# Six-axis painting robot arm

**Who and why**
- A firm that leases spray cells to small paint shops needs a floor-mounted arm for coating plastic and metal parts.
- Units move from booth to booth. Newly trained operators teach them, so collisions and runaways will happen.
- 300 arms a year. Mid-priced: cost matters, but a stopped line costs the customer more.

**Work**
- Tool load 5 kg, with its centre of gravity up to 50 mm ahead of the flange and 50 mm off its axis.
- Wrist centre reaches at least 1,100 mm from the vertical axis, through at least 300° round the base.
- The gun tilts at least 80° from the forearm's line.
- At least 160°/s on the three main axes and 300°/s on the wrist.
- Repeatability ±0.2 mm at the flange.

**Surroundings**
- Solvent vapour: Zone 1 under IEC 60079.
- Overspray settles everywhere. The wrist must wipe clean with a solvent rag.

**Handling and abuse**
- At most 125 kg with paint valves and gun, lifted by a hoist.
- If the waist, shoulder or elbow runs away at full speed, its travel must end without help from the controller, and the arm must stay attached. State what must be inspected afterwards.
- Greasing and changing the backup battery must not need the arm taken apart or its positions taught again.

**Fits to**
- Floor: four M16 anchors on 220 × 260 mm.
- Tool: ISO 9409-1-31.5-4-M5.
- Existing cabinet outside the booth: six 200 V servo amplifiers, 24 V for brakes, 5 V for encoders.
- Clean air at 2.5 bar.

**Maker**
- A machine shop that works with a local foundry. It has no machine for finishing hardened gear teeth.

## Design

The hardest static case is the arm stretched out level. I choose 200 mm from the waist axis to the shoulder, 520 mm to the elbow, and a forearm axis 125 mm above the elbow with the wrist centre 525 mm along it. That reaches 200 + 520 + √(525² + 125²) = 1,260 mm. With estimated link masses, the shoulder carries 9.81 × (17 × 0.30 + 17 × 0.52 + 10 × 0.82 + 4 × 1.05 + 5 × 1.28) = 321 N m. The last term is the tool. The elbow carries about 87 N m.

**Keeping vapour away from six motors**

Zone 1 leaves two practical ways: flameproof motors, or ordinary motors in castings kept under clean air. The elbow and wrist motors weigh 3.95 kg together. If flameproof cases tripled that, the extra 7.9 kg at 0.52 m would add 40 N m. The shoulder drive I can fit gives 359 N m continuously, so only 38 N m is spare. I pressurise the castings.

Five thin tubes carry air to the four motor rooms and the forearm's front end. It returns along the cable ways to a 50 mbar relief valve in the base. A flow switch must report 100 L/min for three minutes before power comes on. For an estimated 42 L of room that is 300 / 42 = 7 changes. Only the encoder backup cell and the two air-monitor loops are live before that, and both are intrinsically safe.

**A wrist with no wires in it**

Motors in the wrist would need power, encoder wires and purge air across turning joints. Moving the three motors forward would also take 1.85 × 9.81 × 0.61 = 11 N m of the shoulder's reserve. They stay behind the elbow and drive three concentric shafts.

A forked wrist has open flanks that collect paint. I use three rolling joints with round, lip-sealed seams. Axis 5 lies 45° to its neighbours, so the gun tilts up to 90°. At 35° it would tilt only 70° and miss the brief.

The reducers sit at the joints, after the gears. The roll spurs have 0.12 mm of play at a 23.5 mm radius. If the reducer came first, a point 200 mm off the axis would move 1.0 mm. Behind 81:1 it moves 0.013 mm.

The price is fast shafts. At 410°/s the middle tube turns at 68.3 × 81 = 5,535 rpm. The 9 mm inner shaft would be slender over the tube's 500 mm, so two needle bearings, 135 mm in from the tube's ends, steady it. I estimate whirl at 9,500 rpm, still to be tested. The roll wheel's teeth reach 12 m/s, so an outside gear shop grinds the hardened spurs and laps the bevels in pairs. The wrist axes are also coupled: the controller must turn the bend motor with roll, and the twist motor with both.

**What each axis needs and gets**

I rate the motors at 3,000 rpm and take off train losses.

- Waist: 750 W through a 21:69 gear pair and a hollow cycloidal reducer, 120:1 in all. It gives 230 N m, and 662 N m at peak. The stretched arm has about 41 kg m² of inertia, so it reaches 185°/s in 0.2 s. The motor stands beside the axis to leave the centre free for the harness.
- Shoulder: 1 kW and 141:1 give 359 N m against 321.
- Elbow: 400 W and 126:1 give 128 N m against 87.
- Roll: 100 W gives 17.7 N m. The tool hangs at most 206 mm off the axis, which is 10 N m, plus about 1.5 N m for the wrist itself.
- Bend: 100 W gives 14.8 N m against 7.2 from the tool.
- Twist: 50 W gives 4.9 N m against 2.5.

The cycloidal reducers' own angular contact bearings carry the main links. Crossed roller bearings carry axes 5 and 6, and the roll reducer's own bearing carries axis 4. Top speeds take the motors well past 3,000 rpm, up to 5,570 on roll, so they are bought for 6,000 rpm.

**Castings, and what the shop turns**

Eleven links, covers and ducts are sand cast. At 300 a year, a steel die for each shape would be poor value, and the arm and ducts need cored hollows anyway. Sand asks for 1.2° of draft and 2 mm of stock on machined faces. Walls are nominally 5 mm in covers and 6.5 mm in the base and lower arm. The links are A356, heat-treated to T6. The base is cast iron, because its weight loads no axis and it takes the waist stop.

Wrist housings are turned and milled from 6061-T6. Gears are 16MnCr5, hobbed or milled and then case-hardened. Thin lids are laser cut. Motors, reducers, bearings, seals, valves and the gun are bought.

**Runaways**

At full speed the stretched arm carries about 200 J about the waist. The gap inside the turret's skirt is too narrow for a pad that absorbs this. There I fit a 16 mm steel pin that only just springs back from the drive's peak torque but bends by roughly 20° under those 200 J. A motor still pushing adds about 662 × 0.15 = 100 J over that bend, so the full bend must be worked out before release. A brass plug in the skirt lets the fitter inspect it. Renewing it means lifting the turret off; the turret's lug and the base are then crack-tested, and the waist reducer is checked for play.

The shoulder has room for a 25 mm pin in a 41 mm polyurethane pad, which takes an estimated 140 J at up to 60 kN. The pin isn't shown to hold: at its bore's mouth it sees 60,000 × 17 / 1,534 = 665 MPa, more inside, and it yields at about 750. Its size must be recalculated, with the motor's push of 1,029 / 0.113 = 9,100 N added. The root of the turret's bracket may yield locally too, so turret, base and lower arm must be crack-tested, and the shoulder and waist reducers checked for play, before further work. Cast aluminium that has yielded can crack and drop the arm, so the bracket's root must be thickened until it takes the 60 kN and the motor's push without yielding. By how much has to be worked out, and it will add weight. The elbow has a polyurethane buffer for each end. Each meets about ½ × 4.9 × 3.23² = 26 J; whether the housing's lug and the rear cover's 5 mm wall bear that and the motor's push has yet to be calculated. After a crash the buffers, elbow housing, rear cover and lower arm are inspected.

**Cables and hoses**

The harness crosses the main joints along their axes. At the waist it twists over 448 mm between two ties, and passes through a 24 mm bore with bell-mouthed ends. At shoulder and elbow, cast ducts lead it round to the axis. Paint and air lines run outside in two conduits, with a 1.25 m loop for the waist. The gun hose winds round the wrist. If it is dressed closely for one booth, it pulls tight when twist winds further, so programs must respect the dressing. A new operator's program may not, and a torn hose sprays solvent paint: whoever dresses the hose must also set the controller's roll, bend and twist limits to what it allows, and lock them. That costs some wrist travel in that booth, but the dressing must leave bend at least 131° one way: (1 + cos 131°) / 2 = cos 80°, the tilt that the brief asks for.

**Building and servicing**

The build goes upwards: base, waist reducer and turret, shoulder drive, lower arm, elbow drive, housing. The wrist and its shafts are built on the bench and slid into the forearm as one unit. The wrist motors follow on a dowelled plate, then the covers, valves and gun. The harness is threaded and tied link by link, before each duct is screwed down.

Nipples and drain plugs serve the gear rooms. In the wrist they lie under rubber plugs, which the fitter pulls out with a pick; new ones are pressed in and trimmed flush. A service cell plugs into the board while the backup cell is changed, so the encoders keep their counts. Paired grooves at each joint restore zero if they are ever lost. Two eye bolts on the turret and one on the elbow housing are there for the hoist.

**Check against the brief**

The model below still lacks the thicker bracket root, and its stops are not yet proved by calculation; both hold up its release. The wrist limits are set and locked in each booth, before the arm sprays there.

- Reach: met, 1,260 mm. Waist travel: met, 340°. Gun tilt: met, 90°.
- 5 kg tool: the calculated static torque is enough on every axis, but to be tested at the shoulder, where the 12% margin rests on estimated masses.
- Speed: designed for 185°/s on the main axes and 360 to 500°/s on the wrist. Motor torque at those speeds is to be tested.
- Repeatability: to be tested.
- Mass: estimated at 112 kg without the thicker root, against 125 kg, and to be weighed with it. Its balance on the hoist is to be tested.
- Zone 1: to be tested and certified.
- Wiping clean: to be tested, above all behind the gun hose. The wrist's seams are round and sealed, but a bare bundle of hoses around it, four screw wells 33 to 40 mm deep, five sunk grease ports and two holes for the nose's lock screw and spanner would collect paint and miss the brief. So the hoses run in a smooth antistatic sleeve that can be wiped, or changed when it is crusted, and 4 + 5 + 2 = 11 rubber plugs, trimmed flush, shut every one of those holes.
- Runaway stops: not met at the shoulder until the bracket's root is thickened and the pin is proved by calculation, not yet shown at the waist and elbow, and all to be tested. The inspections above are the cost of a light arm.
- Greasing and battery change: met for the gear rooms and the cell, through outside ports, covers and the battery lid. The sealed roll and bend reducers and the needle bearings keep their first grease, whose life is to be tested.
- Floor, flange and air connections: met, with four 18 mm holes on 220 × 260 mm, four M5 on a 31.5 mm circle, and tubes sized to pass at least 130 L/min from 2.5 bar.
- Cabinet: its 200 V, 24 V and 5 V suit the motors, brakes and encoders. The buyer has still to say whether the amplifiers give up to 6.3 A, three times that for a second, and read these encoders. A purge controller and two isolating switch amplifiers must be added to it, if the buyer agrees.
- Gear finishing: met by sending it out.
- Price: not costed.

design.py (build123d, millimetres) builds the pieces and their assembly, and ends with product, the parts list, where each made piece names the folder of its shop programs. Its other words: bodies: what moves as one, the first standing still; joins: how the copies of a body hold; joints: a tree, each at 0 in the pose drawn; couples: gears, screws, belts and cables; order: each copy with the way it comes from, and how far; show: about six seconds of the product at work; stands: false if it is held, hung or bolted down; mounted: what a wall, door or bench holds; yearly: how many are made in a year; spec: the ratings, loads, sizes and flows of such a product; drives: what moves each axis; tools: tool points with their payload; harnesses: wires and cables with their ends, holds and runs, cut to length. Part 1 of 5:

FILE: design.py
"""Six-axis painting robot with pressurised castings and a three-roll wrist.

Each link has its own frame: X forward (along the forearm), Y to the robot's left, Z up (along the lower arm).
A point on a side across X is (y, z), across Y (x, z), across Z (x, y). An outline is a belt round circles (u, v, radius).
"""
import functools
import math
from collections import defaultdict, namedtuple
from contextlib import contextmanager

from build123d import *


def circle_of(across, angles, centre=(0, 0), start=0):
    """Points on a bolt circle: a number of them evenly spaced, or one at each angle given."""
    angles = [start + 360 * k / angles for k in range(angles)] if isinstance(angles, int) else angles
    return [(centre[0] + across / 2 * math.cos(math.radians(a)), centre[1] + across / 2 * math.sin(math.radians(a))) for a in angles]


def corners(u0, u1, v0, v1, inset=0):
    return [(u0 + inset, v0 + inset), (u1 - inset, v0 + inset), (u1 - inset, v1 - inset), (u0 + inset, v1 - inset)]


def oblong(u0, u1, v0, v1, radius):
    return [(u, v, radius) for u, v in corners(u0, u1, v0, v1, radius)]


def flutes_round(across, angles, centre=(0, 0)):
    return [(*p, a) for p, a in zip(circle_of(across, angles, centre), angles)]


def spots(flutes):
    return [f[:2] for f in flutes]


SHOULDER = (200, 450)  # ahead of the waist axis, above the mounting face
ELBOW = (0, 520)  # on the lower arm
FORE = (0, 125)  # the forearm's axis, above the elbow
WRIST_X = 525  # wrist centre, along the forearm
WRIST_SLANT = 45  # between axes 4 and 5, and between 5 and 6
WRIST_OFFSET = 55  # along axis 5
LEAN, DIP, ROLL, BEND, TWIST = 26, 35, -5, 10, -270  # lower arm back from upright, forearm below level, axes 4 to 6
CENTRE = (0, 0)

# ---- Shop sizes
# The foundry heat-treats the aluminium links to T6 before they are machined, and its pattern maker also rounds those inside corners that are drawn sharp
# Cap screws are class 12.9, in zinc flake and never electroplated. All threads but the earth screws' go in with locking sealant, metal faces that close a grease or air room get liquid gasket, and bare screw seats earth the covers
STOCK = 2  # on cast faces that are machined
DRAFT = math.tan(math.radians(1.2))
COVER_WALL, WALL = 5, 6.5
GASKET, SQUEEZED = 1, 0.8  # rubber, as cut and under its cover
FOAM, FOAM_SEAT = 1.5, 1
WASHER = 1.6  # hardened, on a spot face under each M8 of a reducer's carrier
FLUTE_R, FLUTE_FLOOR = 6.5, 10  # a screw's flute in a cover, and the metal under its head
COVER_THREAD, DUCT_THREAD = 10.5, 11.5  # deep, for M5 x 20 with and without a gasket under it
FITTED, FITTED_LENGTH = 6, 16  # ISO 7379: two of these, in reamed holes, centre each duct on its joint
LEAD_IN = 0.5
PRESS, SLEEVE_FIT, PIN_FIT, SLIP = 0.04, 0.09, 0.03, 0.03  # on the shaft
BEARING_FIT, FLOATING_FIT, SEAT_FIT = 0.004, 0.008, 0.01  # k5 and g6 journals, M6 bores; the ball bearings are sealed and have C3 play
DOWEL_PLAY = 0.05  # in the reamed hole that slides over a dowel, where a pilot already centres the piece
CIRCLED = 0.06  # on a reducer's seat that is too large for the boring head
TWIST_FIT, GEAR_FIT, WHEEL_FIT = 0.008, 0.02, 0.03  # off the ground bore of a twist bevel, bend bevel or spur wheel, which is warmed to 150 C and pushed onto a bearing's journal
CLEARANCE = {3: 3.4, 4: 4.5, 5: 5.5, 6: 6.6, 8: 9}
PITCH = {3: 0.5, 4: 0.7, 5: 0.8, 6: 1, 8: 1.25, 10: 1, 12: 1, 20: 1, 25: 1, 28: 1, 45: 1.5, 58: 1.5}
HEAD = {3: (5.5, 2.5), 4: (7, 3), 5: (8.5, 4), 6: (10, 5), 8: (13, 6)}  # ISO 4762: across, key
KEY, KEY_SUNK, KEY_LENGTH = 2, 1.2, 6  # DIN 6885, for 8 mm shafts
FLAT = 0.5  # deep, under a set screw
COUPLER_ROOM = 8  # from a grease nipple to a motor, for the grease gun's 15 mm coupler
MARK, FINE_MARK, MARK_LENGTH = (4, 2), (2, 0.6), 7  # zero marks, wide and deep, for a gauge key that sets the encoders

Cover = namedtuple("Cover", "side outline foot top flutes fitted", defaults=((),))  # flutes: (u, v, the way each opens); fitted: which of them take fitted screws
Motor = namedtuple("Motor", "watts square length pilot circle screw screws shaft reach grams")
Cycloid = namedtuple("Cycloid", "size ratio length front back flange flange_from flange_to circle screw screws carrier out_circle out_screws bore grams")

# ---- Base
FOOT = [(135, -135, 25), (135, 135, 25), (-135, 135, 25), (-181, 82, 25), (-181, -82, 25), (-135, -135, 25)]
FOOT_TOP = 18
ANCHORS, ANCHOR_HOLE = corners(-90, 130, -130, 130), 18  # four M16 on 220 x 260, all ahead of the entry plate's plugs and open to a socket from above
BASE_DOWELS = [(-135, -135), (-135, 135)]
EARTH_SCREW, EARTH_FACE = (-13, -32), 200  # the inner earth terminal, on a faced and unpainted boss
BOND_SCREW, BOND_FACE = (-55, 8), -158  # the outer one, likewise, for a bonding lead of 4 mm2 or more (IEC 60079-0)
BASE_NOSE, BASE_BOX = oblong(-115, 150, -138, 138, 100), oblong(-200, 20, -101, 101, 24)
BASE_TOP, BASE_CEILING, WAIST_SEAT = 218, 208, 222
WAIST_BOSS, WAIST_BOSS_UNDER = 132, 206
FLOOR_OPENING = [(20, 0, 72), (-118, 0, 62)]
FLOOR_SEAT, FLOOR_LAP, PLATE = 7, 14, 3
FLOOR_SCREWS = circle_of(158, (-90, -45, 0, 45, 90), FLOOR_OPENING[0]) + circle_of(138, (90, 150, 210, 270), FLOOR_OPENING[1]) + [(-50, 74), (-50, -74)]
ENTRY, ENTRY_Y, ENTRY_LAP, ENTRY_PLATE = (-184, -98, 26, 196), 104, 12, 4
ENTRY_X = (ENTRY[0] + ENTRY[1]) / 2
ENTRY_SCREWS = corners(*ENTRY, 7) + corners(ENTRY[0] + 6, ENTRY[1] - 6, 85, 137)
Socket = namedtuple("Socket", "at hole square screws")
POWER_SOCKET, SIGNAL_SOCKET = Socket((ENTRY_X, 158), 45, 50.8, 39.7), Socket((ENTRY_X, 111), 30, 36, 28)  # the first is MIL-DTL-5015 shell 28
AIR_INLET, AIR_OUTLET, PRESSURE_SWITCH = (ENTRY_X - 21, 76), (ENTRY_X + 11, 53), (ENTRY_X + 19, 78)
MONITOR_SOCKET = (ENTRY_X - 21, 48)  # the intrinsically safe loops, 50 from all other contacts (IEC 60079-11)
BOARD, BOARD_CORNER, BOARD_AT, BOARD_LIFT = (56, 110, 1.6), 2, (ENTRY_X, 123), 10
BOARD_HOLES = corners(-BOARD[0] / 2, BOARD[0] / 2, -BOARD[1] / 2, BOARD[1] / 2, 4.5)
CELL_AT = (-15, 38)
CELL_HOLES = [(CELL_AT[0], CELL_AT[1] - v) for v in (10.4, 27.4)]
BASE_POST, TURRET_POST, LONG_POST, SHORT_POST = (-31, -13), (13, -48), 150, 60  # the harness is tied to these, and twists between them
CABLE_TUBE, CABLE_WAY, GUIDE_SEAT, GUIDE_DEPTH = 28, 24, 25, 6

# ---- Main drives
WAIST_MOTOR = Motor(750, 80, 138, 70, 90, 6, 4, 14, 32, 3200)
SHOULDER_MOTOR = Motor(1000, 100, 125, 95, 115, 6, 4, 16, 35, 4600)  # this and the next are short, flat-frame motors
ELBOW_MOTOR = Motor(400, 80, 102, 70, 90, 6, 4, 14, 30, 2100)
WRIST_MOTOR = Motor(100, 40, 98, 30, 46, 4, 2, 8, 25, 650)
TWIST_MOTOR = Motor(50, 40, 86, 30, 46, 4, 2, 8, 22, 550)
WAIST_UNIT = Cycloid("27C hollow", 36.57, 57, 150, 150, 181, 14, 32, 166, 8, 12, 122, 100, 8, 44, 8500)
SHOULDER_UNIT = Cycloid("42N", 141, 65, 130, 120, 159, 30, 50, 145, 8, 12, 108, 80, 12, 28, 6300)
ELBOW_UNIT = Cycloid("25N", 126, 62, 112, 112, 133, 18, 38, 123, 5, 12, 94, 74, 9, 26, 3800)
CARRIER_PILOT = (56, 4)
WAIST_MODULE, WAIST_TEETH = 1.25, (21, 69)
WAIST_MOTOR_AT = (-WAIST_MODULE * sum(WAIST_TEETH) / 2, 0)
WAIST_GEAR_Z, WAIST_GEAR_WIDTH, WAIST_GEAR_SCREWS = 286, 12, circle_of(46, 6)

# ---- Turret
DRUM_R, SKIRT_Z, DECK_UNDER, DECK, TURRET_TOP = 119, 224, 306, 318, 383
DRUM = [(0, 0, DRUM_R)]
BULGE = [(-84, -55, 16), (-85, -103, 16), (-52, -116, 20), (30, -111, 25), (75, -72, 20), (60, -20, 20)]
WAIST_COVER = Cover("+Z", [(30, 95, 20), (0, 0, DRUM_R), (-73, -68, 20), (30, -68, 20)], TURRET_TOP + SQUEEZED, 474,
                    flutes_round(223, (92, 118, 143, 167, 193, 217)) + [(-47, -81, 270), (-3, -81, 270), (43, -30, 0), (43, 70, 0)])
SCOOP = [(-53, 478), (60, 424)]  # floor of the hollow in its top
DUCT_FOOT = Cover("+Z", [(-86, -104, 14), (-52, -118, 18), (20, -122, 14), (20, -104, 14)], TURRET_TOP, 448,
                  [(-84, -108, 235), (-33, -129, 270), (19, -129, 270), (-56, -97, 90)], (0, 2))
DUCT_PORT = oblong(-22, 8, -123, -98, 9)
BARREL_R, BARREL_FROM, BARREL_TO, BRACKET_TO = 90, 48, 148, 124
BRACKET = [(*SHOULDER, BARREL_R - 1), (66, 420, 12), (66, 270, 12)]
BRACKET_RIB, BRACKET_RIB_TO = 12, 82  # inside the bracket, it carries the drum's top on to the barrel
SHOULDER_COVER = Cover("+Y", [(*SHOULDER, BARREL_R), (114, 440, 16), (116, 378, 18)], BARREL_TO + SQUEEZED, 242,
                       flutes_round(171, (-50, 5, 62, 118), SHOULDER) + [(105, 432, 180), (160, 367, 270)])
MOTOR_PORT, MOTOR_PORT_D = (120, 382), 28
EYE_LEFT, EYE_RIGHT, EYE_ROOM = (72, 92, 451), (72, -82, 451), 40  # each ring, 36 across, turns freely down to its seat
SHOULDER_FACE, SHOULDER_MOTOR_Y = 32, 109  # the reducer's output, the motor's flange
Stop = namedtuple("Stop", "at pin deep free tip pad narrow length")  # a pin whose tip, in a bonded pad, meets a cast lug half a degree past each end of the range
WAIST_STOP = Stop((-100.5, 0), 16, 42, 32, 13, 21, 15, 24)
SHOULDER_STOP = Stop((0, 113), 25, 68, 0, 25, 41, 41, 30)
STOP_AIR = 4  # under that pin, for the air that it shuts in
WAIST_LUG, SHOULDER_LUGS, SKIRT_BORE = oblong(80, DRUM_R, -6, 6, 2), (166, -41), 221
SIGHT_PLUG, SIGHT_FACE = (0, 251), -115  # in the back of the skirt; the waist stop is inspected through it
DISC_R, DISC_FACE, DISC_BACK = 89, -136, -100
SPIGOT, SEAL_TRACK, SEAL_SEAT, SEAL_WIDTH = 78, 80, 100, 10  # DIN 3760 80 x 100 x 10, on a hardened sleeve

# ---- Lower arm: z, back, front, radius of the right back corner
ARM_ROWS = [(10, -56, 64, 37), (125, -71, 55, 31), (490, -68, 26, 15)]
ARM_RIGHT, ARM_LEFT, ARM_PARTING = -60, 44, -8
HUB_R, HUB_RIGHT, HUB_LEFT, HEAD_R, HEAD_RIGHT = 86, -85, 45, 76, -62
HATCH, HATCH_X, LID = (-28, 26, 140, 308), -67, 2
HATCH_SEAT = [(*p, 10) for p in corners(*HATCH, 19.5)]
HATCH_SCREWS = [(y, z) for y in (HATCH[0] + 6, HATCH[1] - 6) for z in (146, 198, 250, 302)]
ARM_TAPS = [(0, 308), (0, 362)]  # blind, in the right side, for the user's fittings
ELBOW_FACE, ELBOW_MOTOR_Y, ELBOW_GREASE = 55, -19, circle_of(96, (90, 0), ELBOW)
SHOULDER_SCREW_SEAT, ELBOW_SCREW_SEAT = SHOULDER_FACE - 14, ELBOW_FACE + 11
SHOULDER_DIFFUSER, ELBOW_DIFFUSER = (56, 0), (-48, ELBOW[1])  # purge air for the two motor rooms
DOME = Cover("-Y", [(*ELBOW, HEAD_R)], HEAD_RIGHT - SQUEEZED, -129, flutes_round(138, (0, 60, 120, 180), ELBOW) + [(-48, 465, 200), (47, 465, 340), (-2, 398, 270)])
CRESCENT = [(-34, 470, 20), (-34, 424, 20), (-2, 441, 50), (32, 424, 20), (32, 470, 20)]
CRESCENT_TOP = [(-28, 470, 15), (-28, 440, 15), (1, 462, 48), (35, 440, 15), (35, 470, 15)]
CRESCENT_Y, LEAD_PORT = -104, (-2, 428)
DUCT_PAD, DUCT_PAD_Y, ELBOW_PORT = oblong(-45, 27, 388, 439, 12), 101, oblong(-24, 6, 402, 429, 10)
ELBOW_DUCT = Cover("+Y", [(-6, 500, 42), (-33, 400, 12), (15, 400, 12)], DUCT_PAD_Y, 130, [(-37, 396, 225), (19, 396, 315), (-37, 431, 180), (19, 431, 0)], (0, 3))
Rail = namedtuple("Rail", "ends y")  # cast in on two cross bars; the harness is tied to it
TIE_BAR, ARM_RAIL, DUCT_RAIL, NECK_RAIL = 8, Rail([(-24, 165), (-24, 295)], -10), Rail([(130, 416), (158, 416)], -117), Rail([(22, 72), (22, 100)], 76.5)

# ---- Elbow housing and forearm
HOUSING = [(-60, 88.5, 8), (73, 86, 8), (90, 95, 8), (90, 176, 8), (73, 192, 8), (-50, 189.5, 8), (-70, 176, 8), (-70, 94, 8)]
HOUSING_BACK, HOUSING_WALL, HOUSING_FRONT, HOUSING_SIDE, HOUSING_TOP = -18, -4, 140, -79, 201
ELBOW_HUB, ELBOW_SPOT_FACE = (47, 99), 92
BUFFER_AT, BUFFER_SEAT, BUFFER, BUFFER_HEIGHT = (93, 73), 3, 20, 10  # the elbow's stop, which meets the lower arm's duct pad just past the folded end of the range
REAR_BUFFER_AT, REAR_BUFFER_SEAT, REAR_BUFFER_BOSS = (-114, 0), 84, oblong(-26, 14, 74, 100, 4)  # a like one under the rear cover meets the lower arm's back just past the open end
REAR_COVER = Cover("-X", HOUSING, HOUSING_BACK - SQUEEZED, -132, [(-71, 92, 200), (-71, 159, 180), (91, 97, 0), (91, 159, 0), (-24, 191, 90), (26, 192, 90), (-24, 86.5, 270), (68, 85, 270)])
SIDE_PLATE = [(46, 104, 6), (77, 91, 6), (127, 127, 6), (127, 174, 6), (50, 174, 6)]
SIDE_SEAT = [(66, 118, 11), (78, 113, 11), (106, 131, 11), (106, 156, 11), (68, 156, 11)]
SIDE_SCREWS = [(51, 168), (124, 168), (123, 128), (77, 94), (49, 108)]
HOUSING_EYE, HOSE_BRACKET_SCREWS = (22, 0), [(92, 20), (120, 20)]
FORE_ROWS = [(HOUSING_FRONT - STOCK, 50, 16), (380, 51, 16), (418, 55, 16), (480, 50.5, 44)]  # x, half the width, corner radius
FORE_END = 478
CHIN_ROWS = [(372, -38, 44, 76), (428, -34, 53, 66), (FORE_END + STOCK, -12, 46, 72.5)]  # the flat facets under its front end: x, right, left, underside
FORE_SCREWS = corners(-34, 34, FORE[1] - 34, FORE[1] + 34)
RING_ANGLES, RING_CIRCLE, RING_CUP = (30, 90, 150, 235, 270, 305), 88, 72
PEEP, PEEP_Y = (434, 468, 98, 132), -55.5
PEEP_MIDDLE, PEEP_PLUG = ((PEEP[0] + PEEP[1]) / 2, (PEEP[2] + PEEP[3]) / 2), 6
PEEP_AT, PEEP_HOLE, PEEP_SEAT, LEDGE = (448, 116), 18, 24, 4
PIPE_AT, PIPE, PIPE_BORE, PIPE_LENGTH = (22, FORE[1] + 37.5), 8, 5, 260  # takes purge air to the forearm's front end, clear of the shafts
VALVE_BOSSES, VALVE_SEAT = [(200, 0), (322, 0), (425, 0)], 186

# ---- Wrist drives: three shafts, one inside the other, run at motor speed along the forearm to the three reducers in the wrist
Stage = namedtuple("Stage", "pinion wheel side x")  # teeth, the side that the motor is on, the back of the wheel
ROLL_STAGE, BEND_STAGE = Stage(41, 47, 1, 22), Stage(43, 41, -1, 5)
SPUR_MODULE, SPUR_WIDTH, PINION_WIDTH = 1, 8, 10
# These gears reach 12 m/s. After hardening, a gear shop grinds the spur flanks to ISO 1328 grade 5 and laps the bevels in marked pairs; they run in semi-fluid gear grease, NLGI 00
Collar = namedtuple("Collar", "bore outside width metal grams")  # its M4 screw shuts a slit hub on its shaft
PINION_COLLAR, TUBE_COLLAR, SLIT = Collar(12, 28, 11, "steel", 38), Collar(30, 46, 9, "aluminium", 21), 2
PINION_AT = {stage: (stage.side * SPUR_MODULE * (stage.pinion + stage.wheel) / 2, FORE[1]) for stage in (BEND_STAGE, ROLL_STAGE)}
GEAR_CASE, GEAR_CASE_FLOOR = [(58, FORE), *[(48, at) for at in PINION_AT.values()]], 34  # a closed grease room of three lobes in the elbow housing
ROLL_TUBE_SEAT, ROLL_BEARING, ROLL_BEARING_WIDTH = 25, 52, 15  # 6205; the roll reducer locates the tube, so its outer ring floats in an H7 bore, which lets both wheels pass
MOTOR_PLATE_X, WRIST_MOTOR_X = -38, -26
MOTOR_PLATE_SCREWS, MOTOR_PLATE_DOWELS = corners(-48, 48, 92, 159), [(-20, 159), (20, 92)]
MOTOR_PLATE = [(-48, 92, 6), (48, 92, 6), (68, 112, 6), (68, 138, 6), (48, 159, 6), (-48, 159, 6), (-66, 138, 5.5), (-66, 112, 5.5)]
PINION_BEARING_X = GEAR_CASE_FLOOR + 1  # each pinion's outer end runs in a 688 in the floor, which takes the tooth load off the motor
GEAR_CASE_GREASE, WRIST_DIFFUSER, WRIST_WINDOW = [(0, FORE[1] - TWIST_MOTOR.square / 2 - COUPLER_ROOM), (0, 151.5)], (-52, 177), oblong(76, 92, 110, 146, 7)
COUPLING, COUPLING_HUB = 20, 10  # a hub of the jaw coupling: across, and its length, which is also the gap between two
HOLLOW_RATIO, CUP_RATIO = 80, 50  # strain wave gears: size 17 on axes 4 and 5, size 14 on axis 6
WAVE_FLANGE, WAVE_THICK, WAVE_BODY, WAVE_OUTPUT, WAVE_SHAFT, WAVE_STUB, WAVE_BORE, WAVE_CAM = 79, 7, 64, 54, 26, 23, 19, 43
WAVE_SCREWS, WAVE_OUT_HOLES = circle_of(72, (45, 75, 105, 135, 225, 255, 285, 315)), circle_of(44, 16)
WAVE_OUT_DOWELS, WAVE_OUT_SCREWS = WAVE_OUT_HOLES[::8], WAVE_OUT_HOLES[1:8] + WAVE_OUT_HOLES[9:]

# ---- Wrist: stations along axis 4 and axis 5 from the wrist centre, along axis 6 from where it meets axis 5
BEVEL_MODULE, BEND_TEETH, TWIST_TEETH, BEVEL_FACE = 1.5, 24, 16, 4  # stub teeth, all ahead of the reducers
BEVEL_CONE = 90 - WRIST_SLANT / 2
BEVEL_NOSE, BEVEL_BACK, BEND_BEVEL_BACK, SHIM = 2.5, 10, 23, 0.2  # a shim behind each gear sets its backlash
SHAFT_SEAT, SHAFT_BEARING, TUBE_SEAT, TUBE_BEARING, BALL_WIDTH, BEND_TUBE_BORE = 8, 16, 17, 26, 5, 12  # 688 and 6803
NEEDLE_BEARING_BORE = 9  # shaft diameter, inside the needles
NEEDLE_BEARING_OD = 13  # outside diameter, once pressed in
NEEDLE_BEARING_L = 10  # width
NEEDLE_BEARING_NEEDLE = 1.5  # needle diameter
NEEDLE_BEARING_N = 17  # needles
NEEDLE_BEARING_WALL = 0.5  # cup wall
TWIST_SHAFT, NEEDLE_DEPTH = NEEDLE_BEARING_BORE, 135  # two HK0910, so deep in the ends of the bend tube, steady the twist shaft; shaft and tube whirl at 9,500 rpm, and run at 5,535 at most
SHAFT_BEARING_BORE, TUBE_BEARING_BORE = SHAFT_BEARING - SEAT_FIT, TUBE_BEARING - SEAT_FIT
ROLL_BALL, BEND_BALL = 51, 51
ROLL_BACK, ROLL_SEAM, ROLL_FLANGE, ROLL_FIXED, ROLL_INPUT_END = -22, -13, -26, -67, -89
ROLL_SEAL, BEND_SEAL, SMALL_SEAL, SEAM_GAP = (80, 92, 6), (59, 68, 5), (28, 38, 7), 0.6
BEND_SEAM, BEND_RING_END, BEND_OUT = 27, 41, 46.5
BEND_PILOT, BEND_RING, BEND_HUB = 44, 80, BEND_SEAL[0]
BEND_RING_SCREWS, BEND_DOWEL = circle_of(74, 8, start=22.5), circle_of(44, 1)
BEND_SCREWS = {25: circle_of(52, (35, 100, 260, 325)), 12: circle_of(52, (160, 200))}  # by length; the short ones are reached through the nose's bore
NOSE_SEAM, SPINDLE_BACK, TWIST_BEARING, NOSE_END, CAP_END, FLANGE_FACE = 55, 67, 74, 91, 100, 109
NOSE_THREAD, CAP_THREAD, TWIST_ROLLER = 58, 45, (25, 41, 8)
CUP_RING, CUP_RING_WIDTH, CUP_LENGTH, CUP_ROOM, CUP_BOSS, CUP_PILOT, CUP_SHAFT, CUP_HUB = 50, 6, 24.5, 38, 3, 11, 6, 4
CUP_SCREWS, CUP_OUT_SCREWS, CUP_OUT_DOWELS = circle_of(44, 6), circle_of(17, 6), circle_of(18.5, 2, start=90)
Port = namedtuple("Port", "side at skin seat room way")  # for grease: the levels of the outside, the seat and the room, and the drill that leads there
ROLL_INLET, ROLL_OUTLET = Port("+Y", (10, 4), 51, 44, 19, 4), Port("-X", (0, -2.5), -51, -46, -20, 3)  # each inlet ends at a bevel's teeth
BEND_INLET, BEND_OUTLET = Port("+Y", (10, 5), 52, 44, 8, 4), Port("+Y", (0, 22), 49, 42, 14, 4)
NOSE_OUTLET, CARRIER_WAYS = Port("-X", (0, 64), -36, -30.5, -18, 4), circle_of(31, 3, start=30)  # with this one open, the grease goes on through the twist reducer
DEEP_PLUG = 34  # along axis 5 from where it meets axis 6: the inner end of the rubber plugs in the bend housing's deep screw wells
O_RING, O_RING_SQUEEZED, O_RING_GROOVE = 2, 1.65, 2.6
FLANGE_SCREWS, FLANGE_DOWEL, FLANGE_RECESS = circle_of(31.5, 4, start=45), circle_of(31.5, 1), 20  # ISO 9409-1-31.5-4-M5

# ---- Paint gear
GUN_FOOT, ROD, ROD_BEND_R = 4, 10, 15
ROD_LEGS, ROD_BENDS, GUN_TURN = (11, 30, 34), (30, 90), -50
VALVE_PLATE, GUN_CLAMP = (178, 440, -46, 46), (435, 8)
GUARD, GUARD_HALF, GUARD_HEIGHT, SHEET = (180, 340), 33, 75, 1.5
GUARD_SCREWS = [(x, y) for x in (GUARD[0] + 12, GUARD[1] - 12) for y in (-40.5, 40.5)]
VALVE_AT, REGULATOR_AT = (260, 0), (380, 0)
VALVE_SCREWS, REGULATOR_SCREWS = [(-42, 0), (42, 0)], [(0, -32), (0, 32)]
CONDUIT, HOSE_CLAMP, CLAMP_LEVEL = 19, ARM_RAIL.ends[1], ARM_RIGHT + 1.6
STAY, STAY_X, STAY_Y, STAY_FOOT, STAY_HEAD = 5, -7, -134.5, 408, 470  # behind the hoses
STAY_SCREWS = [(STAY_X, STAY_FOOT), (STAY_X, STAY_FOOT + 20)]


# ======== Features that many pieces share
ON = (Align.CENTER, Align.CENTER, Align.MIN)
CUT = Mode.SUBTRACT
Cut = namedtuple("Cut", "kind d top bottom at rough", defaults=(0,))
Turned = namedtuple("Turned", "outside inside threads", defaults=((), ()))  # rows of (diameter, z), with a third number for a ball about z = 0


def sign(side):
    return -1 if side[0] == "-" else 1


def point(side, at, level):
    return Vector({"X": (level, at[0], at[1]), "Y": (at[0], level, at[1]), "Z": (at[0], at[1], level)}[side[-1]])


def way(side):
    return point(side, CENTRE, sign(side))


def across(side, level):
    return {"X": Plane.YZ.offset(level), "Y": Plane.XZ.offset(-level), "Z": Plane.XY.offset(level)}[side[-1]]


def seat(side, level=0, at=CENTRE, turn=0):
    """A place on that side, with its z pointing out of it."""
    return Plane(point(side, at, level), across(side, 0).x_dir, way(side)).location * Rot(0, 0, turn)


def belt_arcs(circles, inset=0):
    """Centre, radius and the two end angles of each arc of an outline."""
    leave = [math.atan2(b[1] - a[1], b[0] - a[0]) - math.acos((a[2] - b[2]) / math.dist(a[:2], b[:2])) for a, b in zip(circles, circles[1:] + circles[:1])]
    return [(c[:2], c[2] - inset, leave[k - 1], leave[k - 1] + (leave[k] - leave[k - 1]) % math.tau) for k, c in enumerate(circles)]


def belt(circles, inset=0):
    if len(circles) == 1:
        return Face(Wire.make_circle(circles[0][2] - inset, Plane(origin=circles[0][:2], x_dir=(0.6, -0.8, 0))))
    arcs = [[Vector(c) + Vector(math.cos(a), math.sin(a)) * r for a in (a0, (a0 + a1) / 2, a1)] for c, r, a0, a1 in belt_arcs(circles, inset)]
    return Face(Wire([e for arc, then in zip(arcs, arcs[1:] + arcs[:1]) for e in (Edge.make_three_point_arc(*arc), Edge.make_line(arc[2], then[0]))]))


def lofted(side, sections, mode=Mode.ADD, ruled=True):
    """A body through sections (level, outline, inset)."""
    loft([across(side, level) * belt(outline, inset) for level, outline, inset in sections], ruled=ruled, mode=mode)


def prism(side, outline, start, end, inset=0, mode=Mode.ADD):
    extrude(across(side, start) * belt(outline, inset), abs(end - start), point(side, CENTRE, end - start).normalized(), mode=mode)


def drafted(side, outline, start, end, inset=0, bevel=0, mode=Mode.ADD):
    """A prism that narrows from start to end, where its edge may be bevelled."""
    knee = end - math.copysign(bevel, end - start)
    narrow = inset + DRAFT * abs(knee - start)
    lofted(side, [(start, outline, inset), (knee, outline, narrow)] + [(end, outline, narrow + 0.7 * bevel)] * bool(bevel), mode)


def barrel(side, outline, start, parting, end):
    """A prism with draft both ways from its parting."""
    lofted(side, [(level, outline, DRAFT * abs(level - parting)) for level in (start, parting, end)])


def rods(side, d, start, end, at=(CENTRE,), mode=Mode.ADD):
    with Locations(*[seat(side[-1], min(start, end), p) for p in at]):
        Cylinder(d / 2, abs(end - start), align=ON, mode=mode)


def block(x0, x1, y0, y1, z0, z1, mode=Mode.ADD):
    with Locations((x0, y0, z0)):
        Box(x1 - x0, y1 - y0, z1 - z0, align=Align.MIN, mode=mode)


def wedge(side, points, start, end, mode=Mode.ADD):
    extrude(Face(Wire.make_polygon([point(side, p, start) for p in points])), abs(end - start), point(side, CENTRE, end - start).normalized(), mode=mode)


def hexagon(flats, start, end, mode=Mode.ADD):
    wedge("Z", circle_of(flats / math.cos(math.pi / 6), 6), start, end, mode)


def steps(start, *lands):
    """Rows of a stepped shaft or bore: from start, each land is (diameter, where it ends)."""
    ends = [start] + [z for _, z in lands]
    return [row for (d, z), before in zip(lands, ends) for row in ((d, before), (d, z))]


def broken(rows, bore=False):
    """The rows with a lead-in on each square edge that stands out."""
    beyond = 1000 if bore else 0
    full, out = [(beyond, rows[0][1]), *rows, (beyond, rows[-1][1])], []
    for a, b, c in zip(full, full[1:], full[2:]):
        flat, land = (a, c) if a[1] == b[1] else (c, a)
        drop = (flat[0] - b[0]) * (1 if bore else -1)
        if b[0] and flat[1] == b[1] and land[0] == b[0] and drop >= (1.9 if b[0] < 45 else 3.5) and abs(land[1] - b[1]) >= 1.9:
            edge = 0.3 if b[0] < 45 else LEAD_IN
            pair = [(b[0] + 2 * edge * (1 if bore else -1), b[1]), (b[0], b[1] + math.copysign(edge, land[1] - b[1]))]
            out += pair if flat is a else pair[::-1]
        else:
            out.append(b)
    return out


def section(rows):
    """Half the section of a round body, from rows of (diameter, z)."""
    edges = []
    for a, b in zip(rows, rows[1:] + rows[:1]):
        p, q = Vector(a[0] / 2, 0, a[1]), Vector(b[0] / 2, 0, b[1])
        if len(b) > 2:
            edges.append(Edge.make_three_point_arc(p, (p + q).normalized() * b[2], q))
        elif (p - q).length > 1e-6:
            edges.append(Edge.make_line(p, q))
    return Face(Wire(edges))


def spun(rows, mode=Mode.ADD, place=Location()):
    revolve(place * section(rows), Axis.Z.located(place), mode=mode)


def turned(shape):
    inside = [r for r in broken(shape.inside, bore=True)] if shape.inside else [(0, shape.outside[0][1]), (0, shape.outside[-1][1])]
    spun(broken(shape.outside) + inside[::-1])


def on_ball(radius, z):
    return 2 * math.sqrt(radius**2 - z**2), z


# What the mill does to a side: each from the level "top" down to "bottom".
def face(outline, top, bottom):
    return Cut("face", 0, top, bottom, outline)


def pocket(outline, top, bottom):
    return Cut("pocket", 0, top, bottom, outline)


def recess(d, top, bottom, at=CENTRE, rough=0):
    return Cut("recess", d, top, bottom, [at], rough)


def bore(d, top, bottom, at=CENTRE, rough=0):
    """An H7 seat with its lead-in; rough: the hole that is there before."""
    return Cut("bore", d, top, bottom, [at], rough)


def lead_in(d, top, at):
    return Cut("lead_in", d, top, top, [at])


def spigot(d, top, bottom, at, cleared):
    return Cut("spigot", d, top, bottom, [at], cleared)


def drill(d, top, bottom, at):
    return Cut("drill", d, top, bottom, at)


def clear(size, top, bottom, at):
    return drill(CLEARANCE[size], top, bottom, at)


def sink(d, top, bottom, at):
    return Cut("sink", d, top, bottom, at)


def ream(d, top, bottom, at):
    return Cut("ream", d, top, bottom, at)


def tap(size, top, bottom, at):
    return Cut("tap", size, top, bottom, at)


def tap_through(size, top, bottom, at):
    return tap(size, top, bottom + math.copysign(2.1 * PITCH[size], bottom - top), at)


def slot(start, end, width):
    return [(*start, width / 2), (*end, width / 2)]


def keyseat(d, middle):
    reach = (KEY_LENGTH - KEY) / 2
    return pocket(slot((0, middle - reach), (0, middle + reach), KEY), d / 2 + 0.5, d / 2 - KEY_SUNK)


def slits(outside, inside, start, end):
    """Through both walls of a hub, for a clamp collar."""
    return {side: [pocket(slot((0, start), (0, end), SLIT), sign(side) * (outside / 2 + 0.5), sign(side) * (inside / 2 - 0.5))] for side in ("+X", "-X")}


def grease_way(port, spot=8):
    return [sink(spot, port.skin, port.seat, [port.at]), tap(6, port.seat, port.seat - sign(port.side) * 8, [port.at]), drill(port.way, port.seat, port.room, [port.at])]


def zero_mark(start, end, level, size=MARK):
    """One of two grooves that line up across a joint at its zero."""
    width, depth = size
    out = math.copysign(1, level)
    return pocket(slot(start, end, width), level + out * depth * 0.7, level - out * depth)


def rim_mark(centre, radius, top, bottom):
    """A zero mark at the front of a hub, cut along its axis."""
    return pocket(slot(*((centre[0] + radius + out, centre[1]) for out in (-1, 3)), MARK[0]), top, bottom)


def seam_mark(start, end):
    """The zero mark of axis 5, on either ball."""
    return pocket(slot(*(circle_of(2 * s, [WRIST_SLANT])[0] for s in (start, end)), FINE_MARK[0]), -46, -42.5)


def keyway_depth(d, key=KEY):
    return d / 2 + {2: 1, 5: 2.3}[key]


def keyway(d, start, end, key=KEY):
    block(0, keyway_depth(d, key), -key / 2, key / 2, start, end, CUT)


def sides(cuts):
    """A key is a side, or (side, x, y, z) for one that is turned by those angles."""
    return [(key, Location(), work) if isinstance(key, str) else (key[0], Rot(*key[1:]), work) for key, work in cuts.items()]


def pilot_drill(cut):
    """Diameter of the drill before a tap or reamer, and how far it goes past them."""
    return (round(cut.d - PITCH[cut.d], 2), 2.5 * PITCH[cut.d]) if cut.kind == "tap" else (round(cut.d - 0.2, 1), 0.6)


def machined(cuts):
    holes = []
    for side, tilt, work in sides(cuts):
        for cut in work:
            depth = abs(cut.top - cut.bottom)
            if cut.kind in ("face", "pocket"):
                extrude(tilt * (across(side, cut.bottom) * belt(cut.at)), depth, Plane(tilt * seat(side)).z_dir, mode=CUT)
                continue
            places = [tilt * seat(side, cut.bottom, p, 7) for p in cut.at]
            if cut.kind == "spigot":
                spun([(cut.d, 0), (cut.rough, 0), (cut.rough, depth), (cut.d - 2 * LEAD_IN, depth), (cut.d, depth - LEAD_IN)], CUT, places[0])
            elif cut.kind == "bore":
                spun([(0, 0), (cut.d, 0), (cut.d, depth - LEAD_IN), (cut.d + 2 * LEAD_IN, depth), (0, depth)], CUT, places[0])
            elif cut.kind == "lead_in":
                spun([(0, -2 * LEAD_IN), (cut.d - 2 * LEAD_IN, -2 * LEAD_IN), (cut.d + 2 * LEAD_IN, 0), (0, 0)], CUT, places[0])
            elif cut.kind in ("recess", "sink"):
                with Locations(*places):
                    Cylinder(cut.d / 2, depth, align=ON, mode=CUT)
            else:
                core, past = (cut.d, 0) if cut.kind == "drill" else pilot_drill(cut)
                hole = Solid.revolve(section([(0, -past), (core, -past), (core, 0), (cut.d, 0), (cut.d, depth), (0, depth)]), 360, Axis.Z)
                holes += [place * hole for place in places]
    if holes:
        add(holes, mode=CUT)


def thread(d, start, end, male=False):
    return {"male": male, "d": d, "pitch": PITCH[d], "from": list(start), "to": list(end)}


def threads_of(cuts):
    return [thread(c.d, *((tilt * seat(side, level, p)).position for level in (c.top, c.bottom))) for side, tilt, work in sides(cuts) for c in work if c.kind == "tap" for p in c.at]


def blend(builder, radius, *near):
    """Rounds the edges nearest to these points, and those that run on from them."""
    fillet([min(builder.edges(), key=lambda edge: (edge @ 0.5 - Vector(p)).length) for p in near], radius)


def tie_rail(rail, start, end):
    """Takes a rail and its two cross bars out of a room."""
    a, b = (point("Y", p, rail.y) for p in rail.ends)
    rods("Y", TIE_BAR + 1, start, end, rail.ends, CUT)
    add(Solid.make_cylinder(TIE_BAR / 2, (b - a).length, Plane(a, z_dir=b - a)), mode=CUT)


def casting(skin, room, cuts):
    with BuildPart() as piece:
        add(skin)
        add(room, mode=CUT)
        machined(cuts)
    return piece.part


def lathe_piece(shape, cuts=None):
    with BuildPart() as piece:
        turned(shape)
        machined(cuts or {})
    return piece.part


def flute_outline(u, v, opens, wider=0):
    return [(u, v, FLUTE_R + wider), (*circle_of(50, [opens], (u, v))[0], FLUTE_R + wider + 4)]


def fluted(cover, wall=0):
    """Cuts the screws' flutes into a cover's skin or, with wall, their backs into its room."""
    out = sign(cover.side)
    start, end = cover.foot + out * (-12 if wall else FLUTE_FLOOR), cover.top + out
    for f in cover.flutes:
        lofted(cover.side, [(level, flute_outline(*f, wall), -DRAFT * (out * (level - cover.foot) - FLUTE_FLOOR)) for level in (start, end)], CUT)


def rim(cover, past=STOCK):
    """The level of a cover's rim as cast."""
    return cover.foot - sign(cover.side) * past


def screw_spots(cover, fitted=False):
    return [at for k, at in enumerate(spots(cover.flutes)) if (k in cover.fitted) == fitted]


def duct_holes(duct):
    seat_level = duct.foot + FLUTE_FLOOR
    return [clear(5, duct.foot, seat_level, screw_spots(duct)), ream(FITTED, duct.foot, seat_level, screw_spots(duct, True))]


def duct_seat(duct, port):
    """The duct stands metal on metal; its gasket lies in a pocket round the port."""
    floor, fitted = duct.foot + FLUTE_FLOOR - FITTED_LENGTH - 0.5, screw_spots(duct, True)
    return [pocket(grown(port, LEDGE), duct.foot, duct.foot - SQUEEZED), tap(5, duct.foot, duct.foot - DUCT_THREAD, screw_spots(duct)), ream(FITTED, duct.foot, floor, fitted), tap(5, duct.foot, floor - COVER_THREAD, fitted)]


def cover_cuts(cover, outline=None):
    under = {"+": "-", "-": "+"}[cover.side[0]] + cover.side[1]
    return {under: [face(grown(outline or cover.outline, 3), rim(cover, STOCK + 1), cover.foot), clear(5, cover.foot, cover.foot + sign(cover.side) * FLUTE_FLOOR, spots(cover.flutes))]}


def grown(outline, by):
    return [(u, v, r + by) for u, v, r in outline]


def flat_piece(thickness, outlines, windows=(), holes=(), cuts=None):
    """A piece of sheet on z = 0; holes are (diameter, points)."""
    with BuildPart() as piece:
        for outline in outlines:
            prism("Z", outline, 0, thickness)
        for window in windows:
            prism("Z", window, 0, thickness, mode=CUT)
        for d, at in holes:
            rods("Z", d, 0, thickness, at, CUT)
        machined(cuts or {})
    return piece.part


def cover_gasket(cover, *more):
    """Follows the rim of a fluted cover."""
    with BuildPart() as opening:
        for outline in (cover.outline, *more):
            prism("Z", outline, 0, GASKET, COVER_WALL)
        for f in cover.flutes:
            prism("Z", flute_outline(*f), 0, GASKET, mode=CUT)
    with BuildPart() as gasket:
        for outline in (cover.outline, *more):
            prism("Z", outline, 0, GASKET, 0.3)
        add(opening.part, mode=CUT)
        rods("Z", CLEARANCE[5], 0, GASKET, spots(cover.flutes), CUT)
    return gasket.part


def frame_gasket(outline, screws):
    """A narrow frame with an eye round each screw."""
    with BuildPart() as gasket:
        prism("Z", outline, 0, GASKET, 0.3)
        prism("Z", outline, 0, GASKET, COVER_WALL, CUT)
        rods("Z", 2 * CLEARANCE[5], 0, GASKET, screws)
        rods("Z", CLEARANCE[5], 0, GASKET, screws, CUT)
    return gasket.part


def port_gasket(port):
    return flat_piece(GASKET, [grown(port, LEDGE - 0.2)], [grown(port, 0.8)])


def foam_gasket(outline, ledge=LEDGE):
    return flat_piece(FOAM, [grown(outline, -0.2)], [grown(outline, -ledge)])


def flank(module, teeth, heights, backlash):
    """Radius and half the tooth's angle of a 20 degree involute, at heights in modules above the pitch circle."""
    pitch, pressure = module * teeth / 2, math.radians(20)
    involute = lambda a: math.tan(a) - a
    half = (math.pi * module / 2 - backlash) / (2 * pitch) + involute(pressure)
    return [(r, half - involute(math.acos(min(pitch * math.cos(pressure) / r, 1)))) for r in (pitch + h * module for h in heights)]


SPUR_BACKLASH, BEVEL_BACKLASH = 0.06, 0.04  # off each gear


def spur_teeth(module, teeth, start, end, mode=Mode.ADD):
    """A toothed disc; a tooth stands on +x."""
    side = flank(module, teeth, (-1.25, -0.55, 0.2, 1), SPUR_BACKLASH)
    tooth = [(r, -half) for r, half in side] + side[::-1]
    wedge("Z", [(r * math.cos(a), r * math.sin(a)) for k in range(teeth) for r, half in tooth for a in [math.tau * k / teeth + half]], start, end, mode)


def on_cone(teeth, inward, height, aside=0):
    """A point of a bevel gear whose apex is the origin: height and aside at the heel, then moved inward toward the apex."""
    cone = math.radians(BEVEL_CONE)
    reach = BEVEL_MODULE * teeth / 2 / math.sin(cone)
    return Vector(reach * math.sin(cone) + height * math.cos(cone), aside, reach * math.cos(cone) - height * math.sin(cone)) * (1 - inward / reach)


def cone_row(teeth, inward, height):
    p = on_cone(teeth, inward, height)
    return 2 * p.X, p.Z


def bevel_gap(teeth):
    """Height and half width of a tooth gap at the heel, from root to tip."""
    virtual = teeth / math.cos(math.radians(BEVEL_CONE))
    side = [(r, math.pi / virtual - half) for r, half in flank(BEVEL_MODULE, virtual, [0.15 * k - 1 for k in range(14)], BEVEL_BACKLASH)]
    return [(r * math.cos(a) - BEVEL_MODULE * virtual / 2, r * math.sin(a)) for r, a in side]


BEVEL_RUN_OUT = 1.5


def bevel_teeth(teeth):
    """Cuts the gaps into a blank; a gap lies on +x."""
    ends = []
    for inward in (-2 * BEVEL_RUN_OUT, BEVEL_FACE + BEVEL_RUN_OUT):
        left, right = ([on_cone(teeth, inward, h, side * w) for h, w in bevel_gap(teeth)] for side in (1, -1))
        ends.append(Wire([Edge.make_spline(left), Edge.make_line(left[-1], right[-1]), Edge.make_spline(right[::-1]), Edge.make_line(right[0], left[0])]))
    gap = Solid.make_loft(ends, ruled=True)
    with PolarLocations(0, teeth):
        add(gap, mode=CUT)


# ======== Castings: each is its skin, less its room, less what is machined
ENTRY_WINDOW = oblong(ENTRY[0] + ENTRY_LAP, ENTRY[1] - ENTRY_LAP, ENTRY[2] + ENTRY_LAP, ENTRY[3] - ENTRY_LAP, 6)


def case_screws(unit, at):
    return circle_of(unit.circle, unit.screws, at, 15)


def carrier_screws(unit, at):
    return circle_of(unit.out_circle, unit.out_screws, at)


def motor_screws(motor, at, turn=0):
    return circle_of(motor.circle, motor.screws, at, 135 + turn)


def base_skin():
    with BuildPart() as skin:
        drafted("Z", FOOT, -STOCK, FOOT_TOP, bevel=3)
        for outline in (BASE_NOSE, BASE_BOX):
            drafted("Z", outline, FOOT_TOP - 5, BASE_TOP, bevel=12)
        drafted("Z", [(*CENTRE, WAIST_BOSS / 2)], BASE_TOP - 1, WAIST_SEAT + STOCK)
        prism("Y", oblong(*ENTRY, 7), -ENTRY_Y - STOCK, ENTRY_Y + STOCK)
    return skin.part


def base_room():
    with BuildPart() as room:
        for outline in (BASE_NOSE, BASE_BOX):
            drafted("Z", outline, FOOT_TOP + 1, BASE_CEILING, WALL, bevel=6)
        for side in (-1, 1):
            prism("Y", oblong(ENTRY[0] - 14, *ENTRY[1:], 7), side * (ENTRY_Y - 14), side * ENTRY_Y, mode=CUT)
        rods("Z", WAIST_BOSS - 8, WAIST_BOSS_UNDER - STOCK, BASE_TOP, mode=CUT)
        rods("Z", 3 * WAIST_STOP.pin, BASE_TOP - WAIST_STOP.deep, BASE_TOP, [WAIST_STOP.at], CUT)
        block(WAIST_STOP.at[0] + 1, WAIST_STOP.at[0] + 11, -ENTRY_Y, ENTRY_Y, BASE_TOP - WAIST_STOP.deep + 3, BASE_TOP, CUT)  # a rib ties that boss to both walls
        rods("Z", 14, EARTH_FACE - STOCK, BASE_TOP, [EARTH_SCREW], CUT)
        prism("Y", ENTRY_WINDOW, -ENTRY_Y - 10, ENTRY_Y + 10)
        prism("Z", FLOOR_OPENING, -10, FOOT_TOP + 5)
        prism("Z", FLOOR_OPENING, -10, FLOOR_SEAT - STOCK, STOCK - FLOOR_LAP)
    return room.part


BASE_CUTS = {
    "+Z": [face([(*CENTRE, WAIST_BOSS / 2 + 2)], WAIST_SEAT + STOCK, WAIST_SEAT), bore(CARRIER_PILOT[0], WAIST_SEAT, WAIST_SEAT - 7), bore(CABLE_TUBE, WAIST_SEAT - 7, WAIST_BOSS_UNDER - STOCK - 1),
           clear(8, WAIST_SEAT, WAIST_BOSS_UNDER - STOCK, carrier_screws(WAIST_UNIT, CENTRE)), ream(WAIST_STOP.pin, BASE_TOP, BASE_TOP - WAIST_STOP.deep, [WAIST_STOP.at]),
           tap_through(5, WAIST_SEAT, WAIST_BOSS_UNDER - STOCK, [BASE_POST]), zero_mark((0, DRUM_R - 5), (0, DRUM_R + 3), BASE_TOP)],
    "-Z": [sink(18, WAIST_BOSS_UNDER - STOCK, WAIST_BOSS_UNDER, carrier_screws(WAIST_UNIT, CENTRE)), face(grown(FOOT, 2), -STOCK, 0), pocket(grown(FLOOR_OPENING, FLOOR_LAP + 1), 0, FLOOR_SEAT),
           tap(5, FLOOR_SEAT, FLOOR_SEAT + 7.5, FLOOR_SCREWS), drill(ANCHOR_HOLE, 0, FOOT_TOP, ANCHORS), ream(12, 0, FOOT_TOP, BASE_DOWELS),
           sink(18, EARTH_FACE - STOCK, EARTH_FACE, [EARTH_SCREW]), tap(5, EARTH_FACE, EARTH_FACE + 11, [EARTH_SCREW])],
    **{side: [pocket(grown(oblong(*ENTRY, 7), 2), sign(side) * (ENTRY_Y + STOCK), sign(side) * ENTRY_Y), tap(5, sign(side) * ENTRY_Y, sign(side) * (ENTRY_Y - 9), ENTRY_SCREWS)] for side in ("-Y", "+Y")},
}
BASE_CUTS["-Y"] += [pocket(oblong(BOND_SCREW[0] - 34, BOND_SCREW[0] + 12, -8, FOOT_TOP + 8, 9), BOND_FACE - STOCK - 1, BOND_FACE), tap(6, BOND_FACE, BOND_FACE + 16, [BOND_SCREW])]


def make_base():
    return casting(base_skin(), base_room(), BASE_CUTS)


WAIST_CASE_SEAT = WAIST_SEAT + WAIST_UNIT.flange_to
SKIRT_TOP = WAIST_CASE_SEAT - STOCK - 1  # the skirt is bored so far, to clear the waist stop
SHOULDER_CASE_SEAT = SHOULDER_FACE + SHOULDER_UNIT.flange_from

DECK_PAD = [(WAIST_MOTOR_AT[0] - 28, -28, 13), (TURRET_POST[0], TURRET_POST[1], 13), (14, 44, 13), (WAIST_MOTOR_AT[0] - 28, 28, 13)]
WAIST_GREASE = [(12, 44), (16, -27)]  # in and out


def stop_lug(angle, way):
    """Its face lies on that angle about the shoulder; its back slopes down to the barrel."""
    rows = [(78, 3), (124, 3), (124, 22), (58, 62)]
    return [(*circle_of(2 * way * back, [angle + 90], circle_of(2 * out, [angle], SHOULDER)[0])[0], 3) for out, back in rows[::way]]


LUG_TO, STOP_NOTCH = ARM_LEFT + SHOULDER_STOP.length + 3, circle_of(2 * SHOULDER_STOP.at[1], [SHOULDER_LUGS[0] - 13], SHOULDER)


def turret_skin():
    with BuildPart() as skin:
        for outline in (DRUM, BULGE):
            drafted("Z", outline, TURRET_TOP + STOCK, SKIRT_Z)
        lofted("Y", [(BARREL_FROM + 1, BRACKET, 4), (BARREL_FROM + 5, BRACKET, 0), (BRACKET_TO - 6, BRACKET, 0), (BRACKET_TO, BRACKET, 6)])
        rods("Y", SHOULDER_STOP.pad + 15, BARREL_FROM, LUG_TO, STOP_NOTCH, CUT)  # the stop's way to the rear lug
        prism("Y", SHOULDER_COVER.outline, BARREL_FROM, BARREL_TO + STOCK)
        for angle, side in zip(SHOULDER_LUGS, (1, -1)):
            prism("Y", stop_lug(angle, side), BARREL_FROM, LUG_TO)
        for x, y, z in (EYE_LEFT, EYE_RIGHT):
            drafted("Z", [(x, y, 12), (x, y + 5, 14)], TURRET_TOP, z + STOCK)
        blend(skin, 4, (54, 105, 327), (158, BRACKET_TO, 360), (107, BARREL_FROM, 324))
    return skin.part


def turret_room():
    with BuildPart() as arm_way:  # the hollow of the bracket, which leads to the shoulder motor
        prism("Y", BRACKET, BARREL_FROM + 8, BRACKET_TO - 7, 7)
        rods("Y", 2 * BARREL_R - 2, BARREL_FROM, BARREL_TO, [SHOULDER], CUT)
        rods("Z", 2 * DRUM_R - 3, SKIRT_Z, DECK + 3, mode=CUT)
        spun([(0, -21), (18, -21), (EYE_ROOM + 14, -6), (EYE_ROOM + 14, 40), (0, 40)], CUT, Pos(EYE_LEFT))
        rods("Y", SHOULDER_STOP.pad + 40, BARREL_FROM, BRACKET_TO, STOP_NOTCH, CUT)
        block(0, SHOULDER[0], BARREL_FROM, BRACKET_RIB_TO, TURRET_TOP + STOCK - BRACKET_RIB, TURRET_TOP + STOCK, CUT)
    with BuildPart() as room:
        drafted("Z", DRUM, TURRET_TOP - 15, SKIRT_Z - 8, WALL)
        spun(steps(SKIRT_Z - 8, (2 * DRUM_R, SKIRT_TOP), (SKIRT_BORE - 2 * STOCK, SKIRT_Z - 8)), CUT)
        drafted("Z", BULGE, TURRET_TOP - 15, SKIRT_Z - 8, WALL)
        block(-150, 150, -150, 150, DECK_UNDER, DECK - 2, CUT)
        prism("Z", DECK_PAD, DECK - 3, DECK + STOCK, 1, CUT)
        spun([(WAIST_UNIT.back - 2 * STOCK, WAIST_CASE_SEAT - STOCK), (182, WAIST_CASE_SEAT - STOCK), (182, 276), (166, 286), (166, DECK_UNDER + 1), (148, DECK_UNDER + 1)], CUT)
        prism("Z", WAIST_LUG, WAIST_CASE_SEAT - STOCK, DECK_UNDER + 1, mode=CUT)  # a web, fast to the reducer's seat, the deck and the skirt
        rods("Z", 14, TURRET_TOP - 24, TURRET_TOP, screw_spots(DUCT_FOOT, True), CUT)
        add(arm_way.part)
        prism("Z", WAIST_COVER.outline, TURRET_TOP - 20, TURRET_TOP + 10, 13)
        rods("Z", 31, TURRET_TOP - 20, TURRET_TOP + 10, motor_screws(WAIST_MOTOR, WAIST_MOTOR_AT)[:2])
        prism("Z", DUCT_PORT, TURRET_TOP - 20, TURRET_TOP + 10)
        rods("Y", MOTOR_PORT_D, BRACKET_TO - 24, BARREL_TO + 10, [MOTOR_PORT])
        rods("Y", SHOULDER_UNIT.flange + 1 - 2 * STOCK, SHOULDER_CASE_SEAT + STOCK, BARREL_TO + 10, [SHOULDER])
        rods("Y", SHOULDER_UNIT.front - 2 * STOCK, BARREL_FROM - 8, BARREL_TO, [SHOULDER])
    return room.part


TURRET_CUTS = {
    "+Z": [pocket(grown(WAIST_COVER.outline, 2), TURRET_TOP + STOCK, TURRET_TOP), pocket(oblong(-112, 38, -148, -80, 11), TURRET_TOP + STOCK, TURRET_TOP), pocket(DECK_PAD, DECK + STOCK, DECK),
           *[cut for (x, y, z), high in ((EYE_LEFT, 32), (EYE_RIGHT, STOCK)) for cut in (recess(EYE_ROOM, z + high, z, (x, y)), tap(8, z, z - 15, [(x, y)]))],
           bore(WAIST_MOTOR.pilot, DECK, DECK - 5, WAIST_MOTOR_AT), recess(33, DECK - 5, DECK_UNDER - 1, WAIST_MOTOR_AT), bore(SMALL_SEAL[1], DECK, DECK - SMALL_SEAL[2]), recess(CABLE_TUBE + 2, DECK - SMALL_SEAL[2], DECK_UNDER - 1),
           tap(6, DECK, DECK - 9, motor_screws(WAIST_MOTOR, WAIST_MOTOR_AT)), tap_through(6, DECK, DECK_UNDER, WAIST_GREASE), tap(5, DECK, DECK - 7.5, [TURRET_POST]),
           tap(5, TURRET_TOP, TURRET_TOP - COVER_THREAD, spots(WAIST_COVER.flutes)), *duct_seat(DUCT_FOOT, DUCT_PORT)],
    "-Z": [recess(184, WAIST_CASE_SEAT - STOCK, WAIST_CASE_SEAT, rough=144), bore(WAIST_UNIT.back + CIRCLED, WAIST_CASE_SEAT, WAIST_SEAT + WAIST_UNIT.length + 1, rough=144),
           recess(SKIRT_BORE, SKIRT_Z, SKIRT_TOP + 0.5, rough=SKIRT_BORE - 2 * STOCK - 1), tap(8, WAIST_CASE_SEAT, WAIST_CASE_SEAT + 14, case_screws(WAIST_UNIT, CENTRE))],
    "+Y": [face(grown(SHOULDER_COVER.outline, 2), BARREL_TO + STOCK, BARREL_TO), recess(SHOULDER_UNIT.flange + 1, BARREL_TO, SHOULDER_CASE_SEAT + STOCK, SHOULDER, 154),
           recess(SHOULDER_UNIT.flange + 1, SHOULDER_CASE_SEAT + STOCK, SHOULDER_CASE_SEAT, SHOULDER, 124), bore(SHOULDER_UNIT.front + 2 * CIRCLED, SHOULDER_CASE_SEAT, BARREL_FROM - 1, SHOULDER, 124),
           tap(5, BARREL_TO, BARREL_TO - COVER_THREAD, spots(SHOULDER_COVER.flutes)), zero_mark((0, SKIRT_Z - 1), (0, SKIRT_Z + MARK_LENGTH), DRUM_R - 3.5)],
    "-Y": [tap_through(8, BARREL_FROM, SHOULDER_CASE_SEAT, case_screws(SHOULDER_UNIT, SHOULDER)), rim_mark(SHOULDER, BARREL_R, BARREL_FROM - 1, BARREL_FROM + MARK_LENGTH)],
}
SIGHT_CUTS = {"-X": [tap(10, SIGHT_FACE - STOCK, SIGHT_FACE + 9, [SIGHT_PLUG])]}


def make_turret():
    return casting(turret_skin(), turret_room(), TURRET_CUTS | SIGHT_CUTS)


def arm_scoop(wall=0):
    """The lower arm leans back into this."""
    lofted("X", [(x, [(ARM_RIGHT + 10, z + 14, 14), (ARM_LEFT - 10, z + 14, 14), (ARM_LEFT - 6, z + 70, 14), (ARM_RIGHT + 6, z + 70, 14)], -wall) for x, z in SCOOP], CUT)


def waist_cover_skin():
    with BuildPart() as skin:
        drafted("Z", WAIST_COVER.outline, rim(WAIST_COVER), WAIST_COVER.top, bevel=14)
        arm_scoop()
        fluted(WAIST_COVER)
    return skin.part


def waist_cover_room():
    with BuildPart() as room:
        drafted("Z", WAIST_COVER.outline, rim(WAIST_COVER, 8), WAIST_COVER.top - COVER_WALL, COVER_WALL, bevel=11)
        arm_scoop(COVER_WALL + 0.5)
        fluted(WAIST_COVER, COVER_WALL)
        wedge("Y", [(-20, 459), (14, 443), (14, WAIST_COVER.top), (-20, WAIST_COVER.top)], ARM_RIGHT - 14, ARM_RIGHT + 10, CUT)  # leaves no knife edge on the core
    return room.part


WAIST_COVER_CUTS = cover_cuts(WAIST_COVER)


def make_waist_cover():
    return casting(waist_cover_skin(), waist_cover_room(), WAIST_COVER_CUTS)


def shoulder_cover_skin():
    with BuildPart() as skin:
        drafted("Y", SHOULDER_COVER.outline, rim(SHOULDER_COVER), SHOULDER_COVER.top)
        fillet(skin.faces().sort_by(Axis.Y)[-1].edges(), 9)
        fluted(SHOULDER_COVER)
    return skin.part


def shoulder_cover_room():
    with BuildPart() as room:
        drafted("Y", SHOULDER_COVER.outline, rim(SHOULDER_COVER, 8), SHOULDER_COVER.top - COVER_WALL, COVER_WALL)
        fillet(room.faces().sort_by(Axis.Y)[-1].edges(), 4)
        fluted(SHOULDER_COVER, COVER_WALL)
    return room.part


SHOULDER_COVER_CUTS = cover_cuts(SHOULDER_COVER)


def make_shoulder_cover():
    return casting(shoulder_cover_skin(), shoulder_cover_room(), SHOULDER_COVER_CUTS)


DUCT_TAIL = [(-128.5, 407, 7), (-104, 407, 7), (-104, 438, 7), (-118, 438, 7), (-128.5, 429, 7)]
DUCT_NECK = HUB_RIGHT - 2


def shoulder_duct_skin():
    with BuildPart() as skin:
        spun([(0, DISC_FACE), (2 * DISC_R, DISC_FACE), (2 * DISC_R - 2, DISC_BACK - 6), (140, DISC_BACK), (136, DUCT_NECK + STOCK), (0, DUCT_NECK + STOCK)], place=seat("+Y", 0, SHOULDER))
        fillet(skin.faces().sort_by(Axis.Y)[0].edges(), 3)
        rods("Y", SPIGOT + 2 * STOCK, DUCT_NECK, HUB_RIGHT + SEAL_WIDTH + STOCK, [SHOULDER])
        prism("X", DUCT_TAIL, 12, 150)
        blend(skin, 10, (127, -117, 400))
        drafted("Z", DUCT_FOOT.outline, rim(DUCT_FOOT), DUCT_FOOT.top, bevel=12)
        prism("Y", oblong(STAY_X - 9, STAY_X + 9, STAY_FOOT - 9, STAY_FOOT + 28, 5), STAY_Y + 3, STAY_Y - STOCK)
        fluted(DUCT_FOOT)
    return skin.part


def shoulder_duct_room():
    with BuildPart() as room:
        spun([(0, DISC_FACE + COVER_WALL), (2 * DISC_R - 11, DISC_FACE + COVER_WALL), (2 * DISC_R - 12, DISC_BACK - 10), (130, DISC_BACK - 4), (126, DUCT_NECK - COVER_WALL), (SPIGOT - 6, DUCT_NECK - COVER_WALL),
              (SPIGOT - 10, DUCT_NECK - 2), (SPIGOT - 10, HUB_RIGHT + 20), (0, HUB_RIGHT + 20)], place=seat("+Y", 0, SHOULDER))
        prism("X", DUCT_TAIL, 0, 150, COVER_WALL)
        drafted("Z", DUCT_FOOT.outline, DUCT_FOOT.foot + COVER_WALL, DUCT_FOOT.top - COVER_WALL, COVER_WALL, bevel=9)
        fluted(DUCT_FOOT, COVER_WALL - 1)
        prism("Z", DUCT_PORT, rim(DUCT_FOOT, 10), DUCT_FOOT.foot + 8)
        rods("Y", 11, STAY_Y, STAY_Y + 12, STAY_SCREWS, CUT)
        tie_rail(DUCT_RAIL, DISC_FACE, DUCT_NECK)
    return room.part
